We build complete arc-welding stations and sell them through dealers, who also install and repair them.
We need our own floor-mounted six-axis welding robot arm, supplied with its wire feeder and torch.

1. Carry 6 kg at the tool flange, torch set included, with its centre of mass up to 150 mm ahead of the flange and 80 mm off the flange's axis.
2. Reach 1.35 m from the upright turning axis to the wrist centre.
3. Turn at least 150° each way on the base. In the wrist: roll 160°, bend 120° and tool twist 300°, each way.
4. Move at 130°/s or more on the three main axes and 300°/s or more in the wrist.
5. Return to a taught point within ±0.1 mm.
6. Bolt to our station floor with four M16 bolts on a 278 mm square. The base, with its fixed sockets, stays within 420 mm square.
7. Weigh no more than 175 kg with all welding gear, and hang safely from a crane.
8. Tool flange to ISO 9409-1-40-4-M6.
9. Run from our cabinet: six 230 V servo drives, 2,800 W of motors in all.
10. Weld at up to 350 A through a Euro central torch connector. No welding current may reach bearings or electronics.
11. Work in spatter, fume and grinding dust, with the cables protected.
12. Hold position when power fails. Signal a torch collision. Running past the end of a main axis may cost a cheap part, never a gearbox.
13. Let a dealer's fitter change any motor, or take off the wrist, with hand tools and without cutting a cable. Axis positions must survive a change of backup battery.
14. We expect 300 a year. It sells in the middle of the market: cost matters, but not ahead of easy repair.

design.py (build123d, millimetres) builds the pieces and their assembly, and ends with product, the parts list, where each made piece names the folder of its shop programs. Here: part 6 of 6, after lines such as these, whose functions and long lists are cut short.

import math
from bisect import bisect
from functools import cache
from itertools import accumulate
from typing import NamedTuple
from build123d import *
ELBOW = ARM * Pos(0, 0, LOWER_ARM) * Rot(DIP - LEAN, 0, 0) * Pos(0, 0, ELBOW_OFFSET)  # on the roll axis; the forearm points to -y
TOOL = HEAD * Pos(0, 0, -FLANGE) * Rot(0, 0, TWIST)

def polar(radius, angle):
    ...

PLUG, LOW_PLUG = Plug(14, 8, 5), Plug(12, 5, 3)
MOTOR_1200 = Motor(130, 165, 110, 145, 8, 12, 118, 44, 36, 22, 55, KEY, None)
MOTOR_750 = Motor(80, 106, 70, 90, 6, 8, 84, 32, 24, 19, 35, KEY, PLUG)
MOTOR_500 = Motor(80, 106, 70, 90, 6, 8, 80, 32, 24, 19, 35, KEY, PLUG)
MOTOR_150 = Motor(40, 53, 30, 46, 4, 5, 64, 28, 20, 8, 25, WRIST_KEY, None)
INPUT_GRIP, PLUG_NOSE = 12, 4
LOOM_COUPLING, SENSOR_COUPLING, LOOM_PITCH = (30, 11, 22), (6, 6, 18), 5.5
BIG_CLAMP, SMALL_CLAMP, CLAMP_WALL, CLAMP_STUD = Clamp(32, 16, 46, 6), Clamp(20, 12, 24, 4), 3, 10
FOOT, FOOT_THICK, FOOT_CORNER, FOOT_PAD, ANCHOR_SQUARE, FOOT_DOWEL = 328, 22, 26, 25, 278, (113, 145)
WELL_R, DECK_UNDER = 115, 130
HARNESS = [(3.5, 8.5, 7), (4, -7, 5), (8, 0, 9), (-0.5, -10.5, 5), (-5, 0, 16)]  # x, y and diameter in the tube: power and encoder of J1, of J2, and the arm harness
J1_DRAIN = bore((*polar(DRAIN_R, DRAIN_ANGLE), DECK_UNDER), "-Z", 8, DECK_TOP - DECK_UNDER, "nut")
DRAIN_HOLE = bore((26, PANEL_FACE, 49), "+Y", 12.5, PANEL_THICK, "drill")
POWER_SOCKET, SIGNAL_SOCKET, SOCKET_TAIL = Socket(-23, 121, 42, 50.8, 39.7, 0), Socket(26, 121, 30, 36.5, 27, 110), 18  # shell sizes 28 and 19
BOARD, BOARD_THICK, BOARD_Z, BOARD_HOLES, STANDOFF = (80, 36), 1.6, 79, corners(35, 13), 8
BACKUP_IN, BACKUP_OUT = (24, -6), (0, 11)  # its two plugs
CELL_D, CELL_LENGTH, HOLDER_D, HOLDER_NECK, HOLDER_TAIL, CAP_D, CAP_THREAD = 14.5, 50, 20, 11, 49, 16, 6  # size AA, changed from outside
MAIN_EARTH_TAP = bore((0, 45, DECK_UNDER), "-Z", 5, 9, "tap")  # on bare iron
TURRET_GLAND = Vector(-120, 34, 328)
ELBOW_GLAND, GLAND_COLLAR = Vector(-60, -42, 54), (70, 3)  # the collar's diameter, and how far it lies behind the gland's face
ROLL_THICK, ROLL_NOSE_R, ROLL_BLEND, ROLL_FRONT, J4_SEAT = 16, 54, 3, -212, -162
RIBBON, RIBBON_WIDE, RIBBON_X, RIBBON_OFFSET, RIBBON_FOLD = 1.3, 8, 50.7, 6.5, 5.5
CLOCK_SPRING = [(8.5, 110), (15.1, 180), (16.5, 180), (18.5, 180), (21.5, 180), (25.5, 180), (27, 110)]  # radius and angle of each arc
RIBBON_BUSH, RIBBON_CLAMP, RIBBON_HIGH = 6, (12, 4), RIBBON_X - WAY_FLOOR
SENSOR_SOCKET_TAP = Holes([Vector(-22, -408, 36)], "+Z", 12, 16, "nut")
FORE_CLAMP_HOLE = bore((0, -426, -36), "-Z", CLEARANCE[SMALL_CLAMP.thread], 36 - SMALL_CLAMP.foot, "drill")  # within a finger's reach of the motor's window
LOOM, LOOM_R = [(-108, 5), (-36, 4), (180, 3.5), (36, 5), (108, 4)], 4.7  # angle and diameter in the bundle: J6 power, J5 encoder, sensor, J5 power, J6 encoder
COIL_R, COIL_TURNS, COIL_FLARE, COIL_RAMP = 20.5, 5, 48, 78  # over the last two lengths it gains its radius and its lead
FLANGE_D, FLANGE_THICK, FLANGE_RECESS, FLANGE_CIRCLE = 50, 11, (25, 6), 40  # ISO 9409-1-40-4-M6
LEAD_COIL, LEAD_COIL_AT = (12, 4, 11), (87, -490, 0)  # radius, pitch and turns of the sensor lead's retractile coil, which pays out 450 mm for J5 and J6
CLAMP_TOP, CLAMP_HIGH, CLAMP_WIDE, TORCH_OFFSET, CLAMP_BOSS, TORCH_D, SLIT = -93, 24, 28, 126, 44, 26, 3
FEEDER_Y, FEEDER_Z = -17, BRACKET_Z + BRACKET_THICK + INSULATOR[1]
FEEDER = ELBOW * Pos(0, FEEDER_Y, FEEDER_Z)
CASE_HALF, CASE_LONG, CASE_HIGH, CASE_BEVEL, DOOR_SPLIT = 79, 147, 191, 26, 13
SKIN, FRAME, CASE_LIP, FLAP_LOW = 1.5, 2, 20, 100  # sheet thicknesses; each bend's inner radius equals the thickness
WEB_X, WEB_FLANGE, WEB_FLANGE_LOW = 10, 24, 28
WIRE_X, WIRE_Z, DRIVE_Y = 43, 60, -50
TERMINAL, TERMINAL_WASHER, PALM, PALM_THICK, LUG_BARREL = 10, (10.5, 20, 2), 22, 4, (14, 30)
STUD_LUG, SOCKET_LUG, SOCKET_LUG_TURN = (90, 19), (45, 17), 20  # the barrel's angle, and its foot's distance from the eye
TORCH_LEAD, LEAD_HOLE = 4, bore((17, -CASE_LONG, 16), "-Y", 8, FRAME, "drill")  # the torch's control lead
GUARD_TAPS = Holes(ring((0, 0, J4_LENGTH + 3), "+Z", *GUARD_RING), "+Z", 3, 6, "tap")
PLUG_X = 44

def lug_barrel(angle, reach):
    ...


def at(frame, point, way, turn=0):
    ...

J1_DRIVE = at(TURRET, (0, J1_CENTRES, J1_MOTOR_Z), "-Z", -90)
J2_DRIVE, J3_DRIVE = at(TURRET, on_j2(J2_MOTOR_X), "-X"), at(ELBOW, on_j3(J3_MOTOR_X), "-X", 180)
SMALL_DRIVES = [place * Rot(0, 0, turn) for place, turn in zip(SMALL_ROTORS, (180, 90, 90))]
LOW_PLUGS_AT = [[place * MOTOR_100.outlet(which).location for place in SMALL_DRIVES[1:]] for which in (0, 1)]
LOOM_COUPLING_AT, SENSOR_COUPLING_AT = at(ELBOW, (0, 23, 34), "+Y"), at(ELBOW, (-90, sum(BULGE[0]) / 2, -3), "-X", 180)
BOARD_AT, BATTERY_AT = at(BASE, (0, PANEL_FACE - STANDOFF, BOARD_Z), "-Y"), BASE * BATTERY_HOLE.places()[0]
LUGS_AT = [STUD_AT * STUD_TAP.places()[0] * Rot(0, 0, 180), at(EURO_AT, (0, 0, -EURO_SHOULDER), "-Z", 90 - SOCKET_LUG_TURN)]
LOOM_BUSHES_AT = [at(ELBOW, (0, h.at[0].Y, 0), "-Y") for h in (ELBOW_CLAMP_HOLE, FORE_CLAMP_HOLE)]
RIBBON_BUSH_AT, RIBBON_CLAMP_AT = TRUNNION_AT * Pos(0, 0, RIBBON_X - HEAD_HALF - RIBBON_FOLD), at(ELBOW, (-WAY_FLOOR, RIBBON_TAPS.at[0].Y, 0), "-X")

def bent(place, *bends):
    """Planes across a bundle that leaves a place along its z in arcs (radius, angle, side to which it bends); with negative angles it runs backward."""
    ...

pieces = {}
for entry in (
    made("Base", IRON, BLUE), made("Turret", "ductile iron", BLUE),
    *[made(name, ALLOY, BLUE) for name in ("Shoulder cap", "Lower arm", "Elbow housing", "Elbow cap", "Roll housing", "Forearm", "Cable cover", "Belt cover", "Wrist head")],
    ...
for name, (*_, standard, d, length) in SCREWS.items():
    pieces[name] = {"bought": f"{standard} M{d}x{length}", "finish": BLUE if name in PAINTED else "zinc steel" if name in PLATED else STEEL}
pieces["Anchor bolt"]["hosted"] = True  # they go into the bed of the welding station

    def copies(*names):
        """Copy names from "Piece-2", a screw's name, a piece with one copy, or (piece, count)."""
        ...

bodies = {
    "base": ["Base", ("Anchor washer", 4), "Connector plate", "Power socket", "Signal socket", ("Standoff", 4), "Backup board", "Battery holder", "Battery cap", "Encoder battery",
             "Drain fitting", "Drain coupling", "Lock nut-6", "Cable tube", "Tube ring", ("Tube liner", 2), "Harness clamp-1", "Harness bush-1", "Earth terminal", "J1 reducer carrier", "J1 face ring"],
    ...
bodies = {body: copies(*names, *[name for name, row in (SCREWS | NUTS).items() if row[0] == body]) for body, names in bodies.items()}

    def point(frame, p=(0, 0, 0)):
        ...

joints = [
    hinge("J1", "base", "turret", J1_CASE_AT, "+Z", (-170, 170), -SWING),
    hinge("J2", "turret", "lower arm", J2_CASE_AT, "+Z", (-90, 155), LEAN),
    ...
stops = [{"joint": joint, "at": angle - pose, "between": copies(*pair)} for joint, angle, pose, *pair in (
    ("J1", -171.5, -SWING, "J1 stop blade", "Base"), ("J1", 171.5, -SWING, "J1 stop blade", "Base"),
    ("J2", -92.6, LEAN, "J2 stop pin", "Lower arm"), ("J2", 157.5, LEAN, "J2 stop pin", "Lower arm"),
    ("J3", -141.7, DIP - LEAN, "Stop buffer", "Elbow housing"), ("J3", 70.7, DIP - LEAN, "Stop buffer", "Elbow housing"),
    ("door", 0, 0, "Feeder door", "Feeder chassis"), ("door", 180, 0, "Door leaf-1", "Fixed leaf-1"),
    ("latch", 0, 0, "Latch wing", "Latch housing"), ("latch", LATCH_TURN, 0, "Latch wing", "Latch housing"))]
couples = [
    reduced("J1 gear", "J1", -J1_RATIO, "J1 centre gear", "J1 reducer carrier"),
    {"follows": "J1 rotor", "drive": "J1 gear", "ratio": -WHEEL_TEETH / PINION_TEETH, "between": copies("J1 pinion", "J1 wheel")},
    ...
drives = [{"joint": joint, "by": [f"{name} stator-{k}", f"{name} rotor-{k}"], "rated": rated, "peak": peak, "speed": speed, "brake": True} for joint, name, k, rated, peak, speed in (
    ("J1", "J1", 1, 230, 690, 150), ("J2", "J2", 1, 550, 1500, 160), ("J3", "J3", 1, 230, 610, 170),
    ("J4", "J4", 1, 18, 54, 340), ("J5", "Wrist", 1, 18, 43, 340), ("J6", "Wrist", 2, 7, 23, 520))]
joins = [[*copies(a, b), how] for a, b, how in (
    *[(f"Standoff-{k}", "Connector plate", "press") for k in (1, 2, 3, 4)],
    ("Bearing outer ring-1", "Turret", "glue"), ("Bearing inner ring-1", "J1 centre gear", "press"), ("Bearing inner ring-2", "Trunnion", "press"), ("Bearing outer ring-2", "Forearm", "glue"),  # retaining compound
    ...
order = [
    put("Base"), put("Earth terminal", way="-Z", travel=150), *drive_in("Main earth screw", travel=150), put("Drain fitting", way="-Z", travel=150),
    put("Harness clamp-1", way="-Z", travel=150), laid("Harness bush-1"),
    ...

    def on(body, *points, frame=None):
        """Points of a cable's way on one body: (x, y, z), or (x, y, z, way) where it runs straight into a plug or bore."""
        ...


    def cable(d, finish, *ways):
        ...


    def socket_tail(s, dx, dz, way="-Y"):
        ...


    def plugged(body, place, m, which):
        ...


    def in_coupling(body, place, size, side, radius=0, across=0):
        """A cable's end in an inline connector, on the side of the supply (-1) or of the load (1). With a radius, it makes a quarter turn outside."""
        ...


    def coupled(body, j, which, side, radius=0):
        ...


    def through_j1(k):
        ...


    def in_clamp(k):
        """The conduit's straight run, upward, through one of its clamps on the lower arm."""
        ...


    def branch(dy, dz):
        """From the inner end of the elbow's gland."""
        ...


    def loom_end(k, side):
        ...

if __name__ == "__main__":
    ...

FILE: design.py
    def through_j4(k):
        """A cable of the wrist loom from the elbow's clamp through the guard tube and round the coil to the forearm's clamp."""
        angle, half, start = LOOM[k][0], SMALL_CLAMP.width / 2, J4_SEAT - GUARD_TAPS.at[0].Z
        long, count = start - FORE_CLAMP_HOLE.at[0].Y - half, 12 * COIL_TURNS
        eased = lambda n, over: math.sin(math.pi / 2 * min(min(n, count - n) * long / count / over, 1)) ** 2
        wound = [0, *accumulate(eased(n + 0.5, COIL_RAMP) for n in range(count))]
        coil = [(*polar(LOOM_R + (COIL_R - LOOM_R) * eased(n, COIL_FLARE), angle + 360 * COIL_TURNS * wound[n] / wound[-1]), n * long / count) for n in range(count)]
        rear, front = [on(body, *[(*polar(LOOM_R, angle), z, "+Z") for z in (-half, half)], frame=place) for body, place in zip(("elbow", "forearm"), LOOM_BUSHES_AT)]
        return rear + on("forearm", (*coil[0], "+Z"), *coil[1:], frame=at(ELBOW, (0, start, 0), "-Y")) + front

    def ribbon_end(body, k, which, side=0):
        """A flat cable's end in a wrist motor's plug; it comes in at the top, or from the side of the motor's shaft (1) or tail (-1)."""
        frame, top, half = LOW_PLUGS_AT[which][k], LOW_PLUG.height, LOW_PLUG.square / 2
        if side:
            return on(body, *[(0, -side * y, top - 1, (0, side, 0)) for y in (half, half - PLUG_NOSE)], frame=frame)
        return on(body, *[(0, half / 2, z, "-Z") for z in (top, 0)], frame=frame)

    def through_j5(side):
        """The inner (1) or outer (-1) flat cable, from the cheek's clamp round the clock spring to the bush in the trunnion."""
        start, y = RIBBON_BUSH_AT * Pos(0, -RIBBON_OFFSET), side * RIBBON / 2
        planes = [Plane(start).offset(-RIBBON_BUSH), *bent(start, (RIBBON_FOLD, 90, 0), *[(*arc, 90) for arc in CLOCK_SPRING])]
        clamped = on("forearm", *[(end * RIBBON_CLAMP[0] / 2, y, RIBBON_HIGH, "-X") for end in (1, -1)], frame=RIBBON_CLAMP_AT)
        return clamped + [on("head" if n < 9 else "forearm", (0, y, 0, "-Z"), frame=plane.location)[0] for n, plane in enumerate(planes)][::-1]

    def retractile():
        """The coiled part of the sensor's lead."""
        radius, pitch, turns = LEAD_COIL
        return on("forearm", *[(*polar(radius, 90 - 30 * n), pitch * n / 12) for n in range(12 * turns + 1)], frame=at(ELBOW, LEAD_COIL_AT, "-Y"))

    POWER, SIGNAL, HOSE = "#d9731a rubber", "#2f7d3a rubber", "black rubber"
    cables = [
        # From the base sockets: power and encoder of J1, of J2 with the motor's leads, and the arm harness
        cable(HARNESS[0][2], POWER, socket_tail(POWER_SOCKET, 4, 8), on("base", (18, 120, 114), (55, 97, 103)), through_j1(0), on("turret", (103, -32, 347), (111, 24, 363), (86, 57, 353)),
              plugged("turret", J1_DRIVE, MOTOR_750, 0)),
        cable(HARNESS[1][2], SIGNAL, socket_tail(SIGNAL_SOCKET, -5, 3), on("base", (50, 120, 116), (71, 97, 86)), through_j1(1), on("turret", (99, -38, 335), (105, -7, 351), (95, 24, 372), (78, 48, 395)),
              plugged("turret", J1_DRIVE, MOTOR_750, 1)),
        cable(HARNESS[2][2], POWER, socket_tail(POWER_SOCKET, 10, -2), on("base", (7, 124, 107), (49, 101, 96)), through_j1(2), on("turret", (108, -34, 332), (116, -3, 382), (108, 5, 392), (68, 30, 407)),
              coupled("turret", 2, 0, -1)),
        cable(HARNESS[2][2], POWER, coupled("turret", 2, 0, 1), on("turret", (-72, 11, 403), (-62, -51, 368), (-12, -88, 349), (34, -114, 353)), plugged("turret", J2_DRIVE, MOTOR_1200, 0)),
        cable(HARNESS[3][2], SIGNAL, socket_tail(SIGNAL_SOCKET, 5, 3), on("base", (47, 123, 107), (65, 97, 84)), through_j1(3), on("turret", (87, -50, 328), (98, -35, 366), (81, -8, 399), (50, 14, 421)),
              coupled("turret", 2, 1, -1)),
        cable(HARNESS[3][2], SIGNAL, coupled("turret", 2, 1, 1), on("turret", (-37, 5, 419), (-19, -30, 399), (24, -68, 391), (77, -107, 393)), plugged("turret", J2_DRIVE, MOTOR_1200, 1)),
        cable(HARNESS[4][2], HOSE, socket_tail(POWER_SOCKET, -4, -7), on("base", (-16, 126, 105), (4, 107, 93), (11, 103, 90)), through_j1(4),
              on("turret", (104, -78, 354), (104, -123, 375), (56, -159, 385), (-1, -142, 369), (-17, -108, 347), (-17, -78, 331), (-40, -5, 322)), on("turret", (*TURRET_GLAND + (12, 0, 0), "-X"))),
        # In the base: the arm harness's signal branch, earth, J1's grease hose, and the encoders' battery
        cable(6, SIGNAL, socket_tail(SIGNAL_SOCKET, 0, -2), on("base", (25, 139, 110), (28, 116, 95)), on("base", (43, 89, 84, (0.7, -0.7, 0)))),
        cable(3.5, "#9bbf2a rubber", socket_tail(POWER_SOCKET, -12, 4), on("base", (-29, 137, 125), (-18, 113, 126), (-6, 88, 127)), on("base", (0, MAIN_EARTH_TAP.at[0].Y + 15, DECK_UNDER - 2.3, "-Y"))),
        cable(8, "white plastic", on("base", (*J1_DRAIN.places(18)[0].position, "-Z")), on("base", (23, 78, 68), (25, 124, 54)), on("base", (*DRAIN_HOLE.places(-12)[0].position, "+Y"))),
        cable(4, SIGNAL, on("base", (*BACKUP_OUT, BOARD_THICK, "+Z"), frame=BOARD_AT), on("base", (2, 154, 93), (10, 147, 99), (24, 154, 110)), socket_tail(SIGNAL_SOCKET, 0, -9, "+Y")),
        *[cable(1.5, colour, on("base", (0, side, -HOLDER_TAIL, "-Z"), frame=BATTERY_AT), on("base", (-12, 122, 52 - side), (14 + side, 134, 66 - side)),
                on("base", (BACKUP_IN[0] + 1.25 * side, BACKUP_IN[1], BOARD_THICK, "-Z"), frame=BOARD_AT)) for side, colour in ((-1, "red rubber"), (1, HOSE))],
        # The conduit up the lower arm
        cable(BIG_CLAMP.bore, HOSE, on("turret", (*TURRET_GLAND - (30, 0, 0), "-X"), (-200, 34, 318), (-238, 16, 345), (-238, -30, 412)), on("lower arm", (-226, 34, -4), (-218, 6, 80)),
              in_clamp(0), on("lower arm", (-202, 0, 320)), in_clamp(1), on("lower arm", (-213, 16, 532), (-246, 38, 598), (-266, 46, 660)),
              on("elbow", (-250, -8, 69), (-212, -26, 76), (-153, -40, 62), (*ELBOW_GLAND - (30, 0, 0), "+X"))),
        # From the elbow's gland: power and encoder of J3, of J4 with the motor's leads, and the five cables to the wrist loom
        cable(6, POWER, branch(-5, -2), on("elbow", (-34, -42, 51), (-19, -17, 44), (-9, -4, 36)), plugged("elbow", J3_DRIVE, MOTOR_500, 0)),
        cable(4, SIGNAL, branch(-5, -8), on("elbow", (-18, -38, 26), (-3, -27, 16), (7, -19, 13), (32, -5, 17), (50, -1, 17), (57, 0, 13)), plugged("elbow", J3_DRIVE, MOTOR_500, 1)),
        cable(5, POWER, branch(1, 5), on("elbow", (-31, -33, 58), (-25, -16, 56)), coupled("elbow", 4, 0, -1, 16)),
        cable(5, POWER, coupled("elbow", 4, 0, 1, 16), on("elbow", (36, -21, 45), (43, -35, 33), (38, -57, 9), (22, -63, 5)), plugged("elbow", SMALL_DRIVES[0], MOTOR_150, 0)),
        cable(4, SIGNAL, branch(1, 10), on("elbow", (-24, -8, 64), (-24, 4, 65)), coupled("elbow", 4, 1, -1, 13)),
        cable(4, SIGNAL, coupled("elbow", 4, 1, 1, 13), on("elbow", (30, -19, 64), (34, -44, 56), (19, -58, 34), (2, -41, 29)), plugged("elbow", SMALL_DRIVES[0], MOTOR_150, 1)),
        cable(LOOM[0][1], POWER, branch(3, -9), on("elbow", (-32, -33, 40), (-25, -16, 29)), loom_end(0, -1)),
        cable(LOOM[1][1], SIGNAL, branch(8, -6), on("elbow", (-31, -26, 40), (-28, -18, 35)), loom_end(1, -1)),
        cable(LOOM[2][1], HOSE, branch(3, -3), on("elbow", (-27, -25, 42), (-26, -8, 36)), loom_end(2, -1)),
        cable(LOOM[3][1], POWER, branch(9, 0), on("elbow", (-35, -29, 51), (-26, -13, 42)), loom_end(3, -1)),
        cable(LOOM[4][1], SIGNAL, branch(4, 1), on("elbow", (-31, -31, 53), (-24, -14, 48)), loom_end(4, -1)),
        # The wrist loom
        cable(LOOM[0][1], POWER, loom_end(0, 1), on("elbow", (20, -20, 17), (9, -44, 6), (1, -66, -2)), through_j4(0), on("forearm", (-7, -450, -12), (-23, -456, -20)), coupled("forearm", 6, 0, -1, 15)),
        cable(LOOM[1][1], SIGNAL, loom_end(1, 1), on("elbow", (22, -23, 21), (14, -44, 10), (7, -64, 1)), through_j4(1), on("forearm", (-8, -450, -3), (-41, -448, -5)), coupled("forearm", 5, 1, -1, 15)),
        cable(LOOM[2][1], HOSE, loom_end(2, 1), on("elbow", (19, -23, 26), (7, -47, 12), (0, -62, 5)), through_j4(2), on("forearm", (-10, -444, 0), (-46, -449, 0), (-60, -447, 0), (-79, -449, -1)),
              in_coupling("forearm", SENSOR_COUPLING_AT, SENSOR_COUPLING, -1)),
        cable(LOOM[3][1], POWER, loom_end(3, 1), on("elbow", (24, -21, 32), (14, -44, 16), (6, -67, 5)), through_j4(3), on("forearm", (-4, -447, 3), (-32, -452, 5)), coupled("forearm", 5, 0, -1, 15)),
        cable(LOOM[4][1], SIGNAL, loom_end(4, 1), on("elbow", (16, -32, 31), (9, -46, 21), (4, -58, 13)), through_j4(4), on("forearm", (-11, -449, 8), (-43, -450, 13)), coupled("forearm", 6, 1, -1, 15)),
        # Flat cables, which turn on edge along their straight runs: power and encoder of J5, and of J6
        cable(RIBBON, POWER, coupled("forearm", 5, 0, 1, 15), on("forearm", (-42, -505, 3), (-16, -510, 0)), ribbon_end("forearm", 0, 0)),
        cable(RIBBON, SIGNAL, coupled("forearm", 5, 1, 1, 11), ribbon_end("forearm", 0, 1, -1)),
        cable(RIBBON, POWER, coupled("forearm", 6, 0, 1, 15), on("forearm", (-52, -514, -13)), through_j5(1), ribbon_end("head", 1, 0)),
        cable(RIBBON, SIGNAL, coupled("forearm", 6, 1, 1, 15), on("forearm", (-52, -514, 13)), through_j5(-1), on("head", (-27, 0, 12), (-22, 0, 24)), ribbon_end("head", 1, 1, 1)),
        # Collision sensor: the socket's pigtail, the lead over the wrist, and the sensor's own
        cable(3.5, HOSE, in_coupling("forearm", SENSOR_COUPLING_AT, SENSOR_COUPLING, 1), on("forearm", (-86, -496, 5), (-79, -495, 15), (-69, -475, 19), (-68, -466, 17), (-33, -444, 15), (-29, -439, 12), (-23, -427, 9)),
              on("forearm", (*SENSOR_SOCKET_TAP.at[0] - (0, 0, 8), "+Z"))),
        cable(3.5, HOSE, on("forearm", (*SENSOR_SOCKET_TAP.at[0] + (9, 0, 11.5), "+X"), (12, -418, 51), (62, -441, 57), (71, -448, 38), (83, -489, 12)), retractile(), on("forearm", (93, -535, 11), (101, -572, -18)),
              on("tool", (104, 16, 10), (102, 14, -55), (92, 8, -86), (PLUG_X + 34, 8, CLAMP_TOP + 4.5, "-X"))),
        cable(3.5, HOSE, on("tool", (PLUG_X - 12, 8, CLAMP_TOP + 4.5, "-X"), (25, -4, -86), (30, -22, -70), (35, -33, -42), (*polar(33, -45), -28, (-0.7, 0.7, 0)))),
        # Torch hose; in the feeder: welding current, feed motor, gas valve, gas hose, and the lead of the torch's wire-inching contact
        cable(36, "#242424 rubber", on("elbow", (WIRE_X, FEEDER_Y - CASE_LONG - 34, FEEDER_Z + WIRE_Z, "-Y"), (41, -265, 178), (6, -306, 133), (-28, -348, 97), (-27, -413, 84)),
              on("forearm", (-3, -496, 80), (33, -572, 80), (79, -598, 58)), on("tool", (TORCH_OFFSET - 6, 0, 92), (TORCH_OFFSET, 0, 5, "-Z"))),
        cable(LUG_BARREL[0], "red rubber", on("elbow", (0, 0, LUG_BARREL[1], "+Z"), frame=LUGS_AT[0] * lug_barrel(*STUD_LUG)), on("elbow", (39, 38, 24), (62, -25, 14), (64, -63, 10), frame=FEEDER),
              on("elbow", (0, 0, LUG_BARREL[1], "-Z"), frame=LUGS_AT[1] * lug_barrel(*SOCKET_LUG))),
        cable(5, HOSE, on("elbow", (-48, CASE_LONG - 12, 101, "-Y"), (-48, 64, 112), (-48, -3, 120), (-48, DRIVE_Y, WIRE_Z + 30, "-Z"), frame=FEEDER)),
        cable(3, HOSE, on("elbow", (-48, CASE_LONG - 12, 96, "-Y"), (-48, 126, 91), (-48, 123, 80, "-Z"), frame=FEEDER)),
        cable(6, "#3a6fd0 rubber", on("elbow", (-48, CASE_LONG - FRAME - 34, 40, "-Y"), (-28, 72, 38), (WEB_X, 60, 36, "+X"), (50, 30, 44), (69, -90, 62), (WIRE_X + 14, -128, WIRE_Z, (-0.7, -0.7, 0)), frame=FEEDER)),
        cable(TORCH_LEAD, HOSE, on("elbow", (WIRE_X - 20, -CASE_LONG - 28, WIRE_Z + 9, (-0.9, 0, 0.4)), (-2, -178, 77), (-24, -180, 68), (-25, -177, 36), (-22, -164, 4), (-5, -174, -12), (12, -181, -2), (18, -171, 13),
                                   *[(*place.position, "+Y") for lift in (2, -FRAME - 2) for place in LEAD_HOLE.places(lift)], (18, -110, 12), (19, 0, 6), (28, 46, 15), (23, 55, 24), (WEB_X, 60, 29, "-X"),
                                   (-20, 62, 33), (-40, 75, 57), (-45, 105, 91), (-44, CASE_LONG - 12, 98, "+Y"), frame=FEEDER)),
    ]

    product = {
        "name": "Six-axis arc-welding robot",
        "yearly": 300,
        "pieces": pieces, "bodies": bodies, "joins": joins, "joints": joints, "stops": stops, "couples": couples, "drives": drives, "order": order, "cables": cables,
        "tools": [{"on": "Tool flange-1", "at": point(TOOL), "payload_kg": 6}],
        "stands": False, "part_of": "welding station", "mounted": copies("Base", "Anchor bolt"),
        "show": [
            {"move": {"J1": -80, "J2": -24, "J3": -8, "J4": 25, "J5": -30, "J6": -60}, "seconds": 1.2},
            {"move": {"J1": -35, "J2": 10, "J3": 8, "J4": 20, "J5": -18, "J6": -45}, "seconds": 0.9},
            {"move": {"J1": 0, "J2": 3, "J3": 20, "J4": 0, "J5": -23, "J6": 0}, "seconds": 1.1, "steady": True},
            {"move": {"J1": 35, "J2": 10, "J3": 8, "J4": -20, "J5": -18, "J6": 45}, "seconds": 1.1, "steady": True},
            {"move": {"J1": 95, "J2": -24, "J3": -8, "J4": -25, "J5": -30, "J6": 60}, "seconds": 1},
            {"move": {"J1": 0, "J2": 0, "J3": 0, "J4": 0, "J5": 0, "J6": 0}, "seconds": 1.1}],
        "spec": {"grams": 155000,
                 "volts": 230, "watts": 2800, "mates": [["Tool flange-1", f"PCD {FLANGE_CIRCLE}"], ["Base-1", f"holes {ANCHOR_SQUARE}"]]},
    }
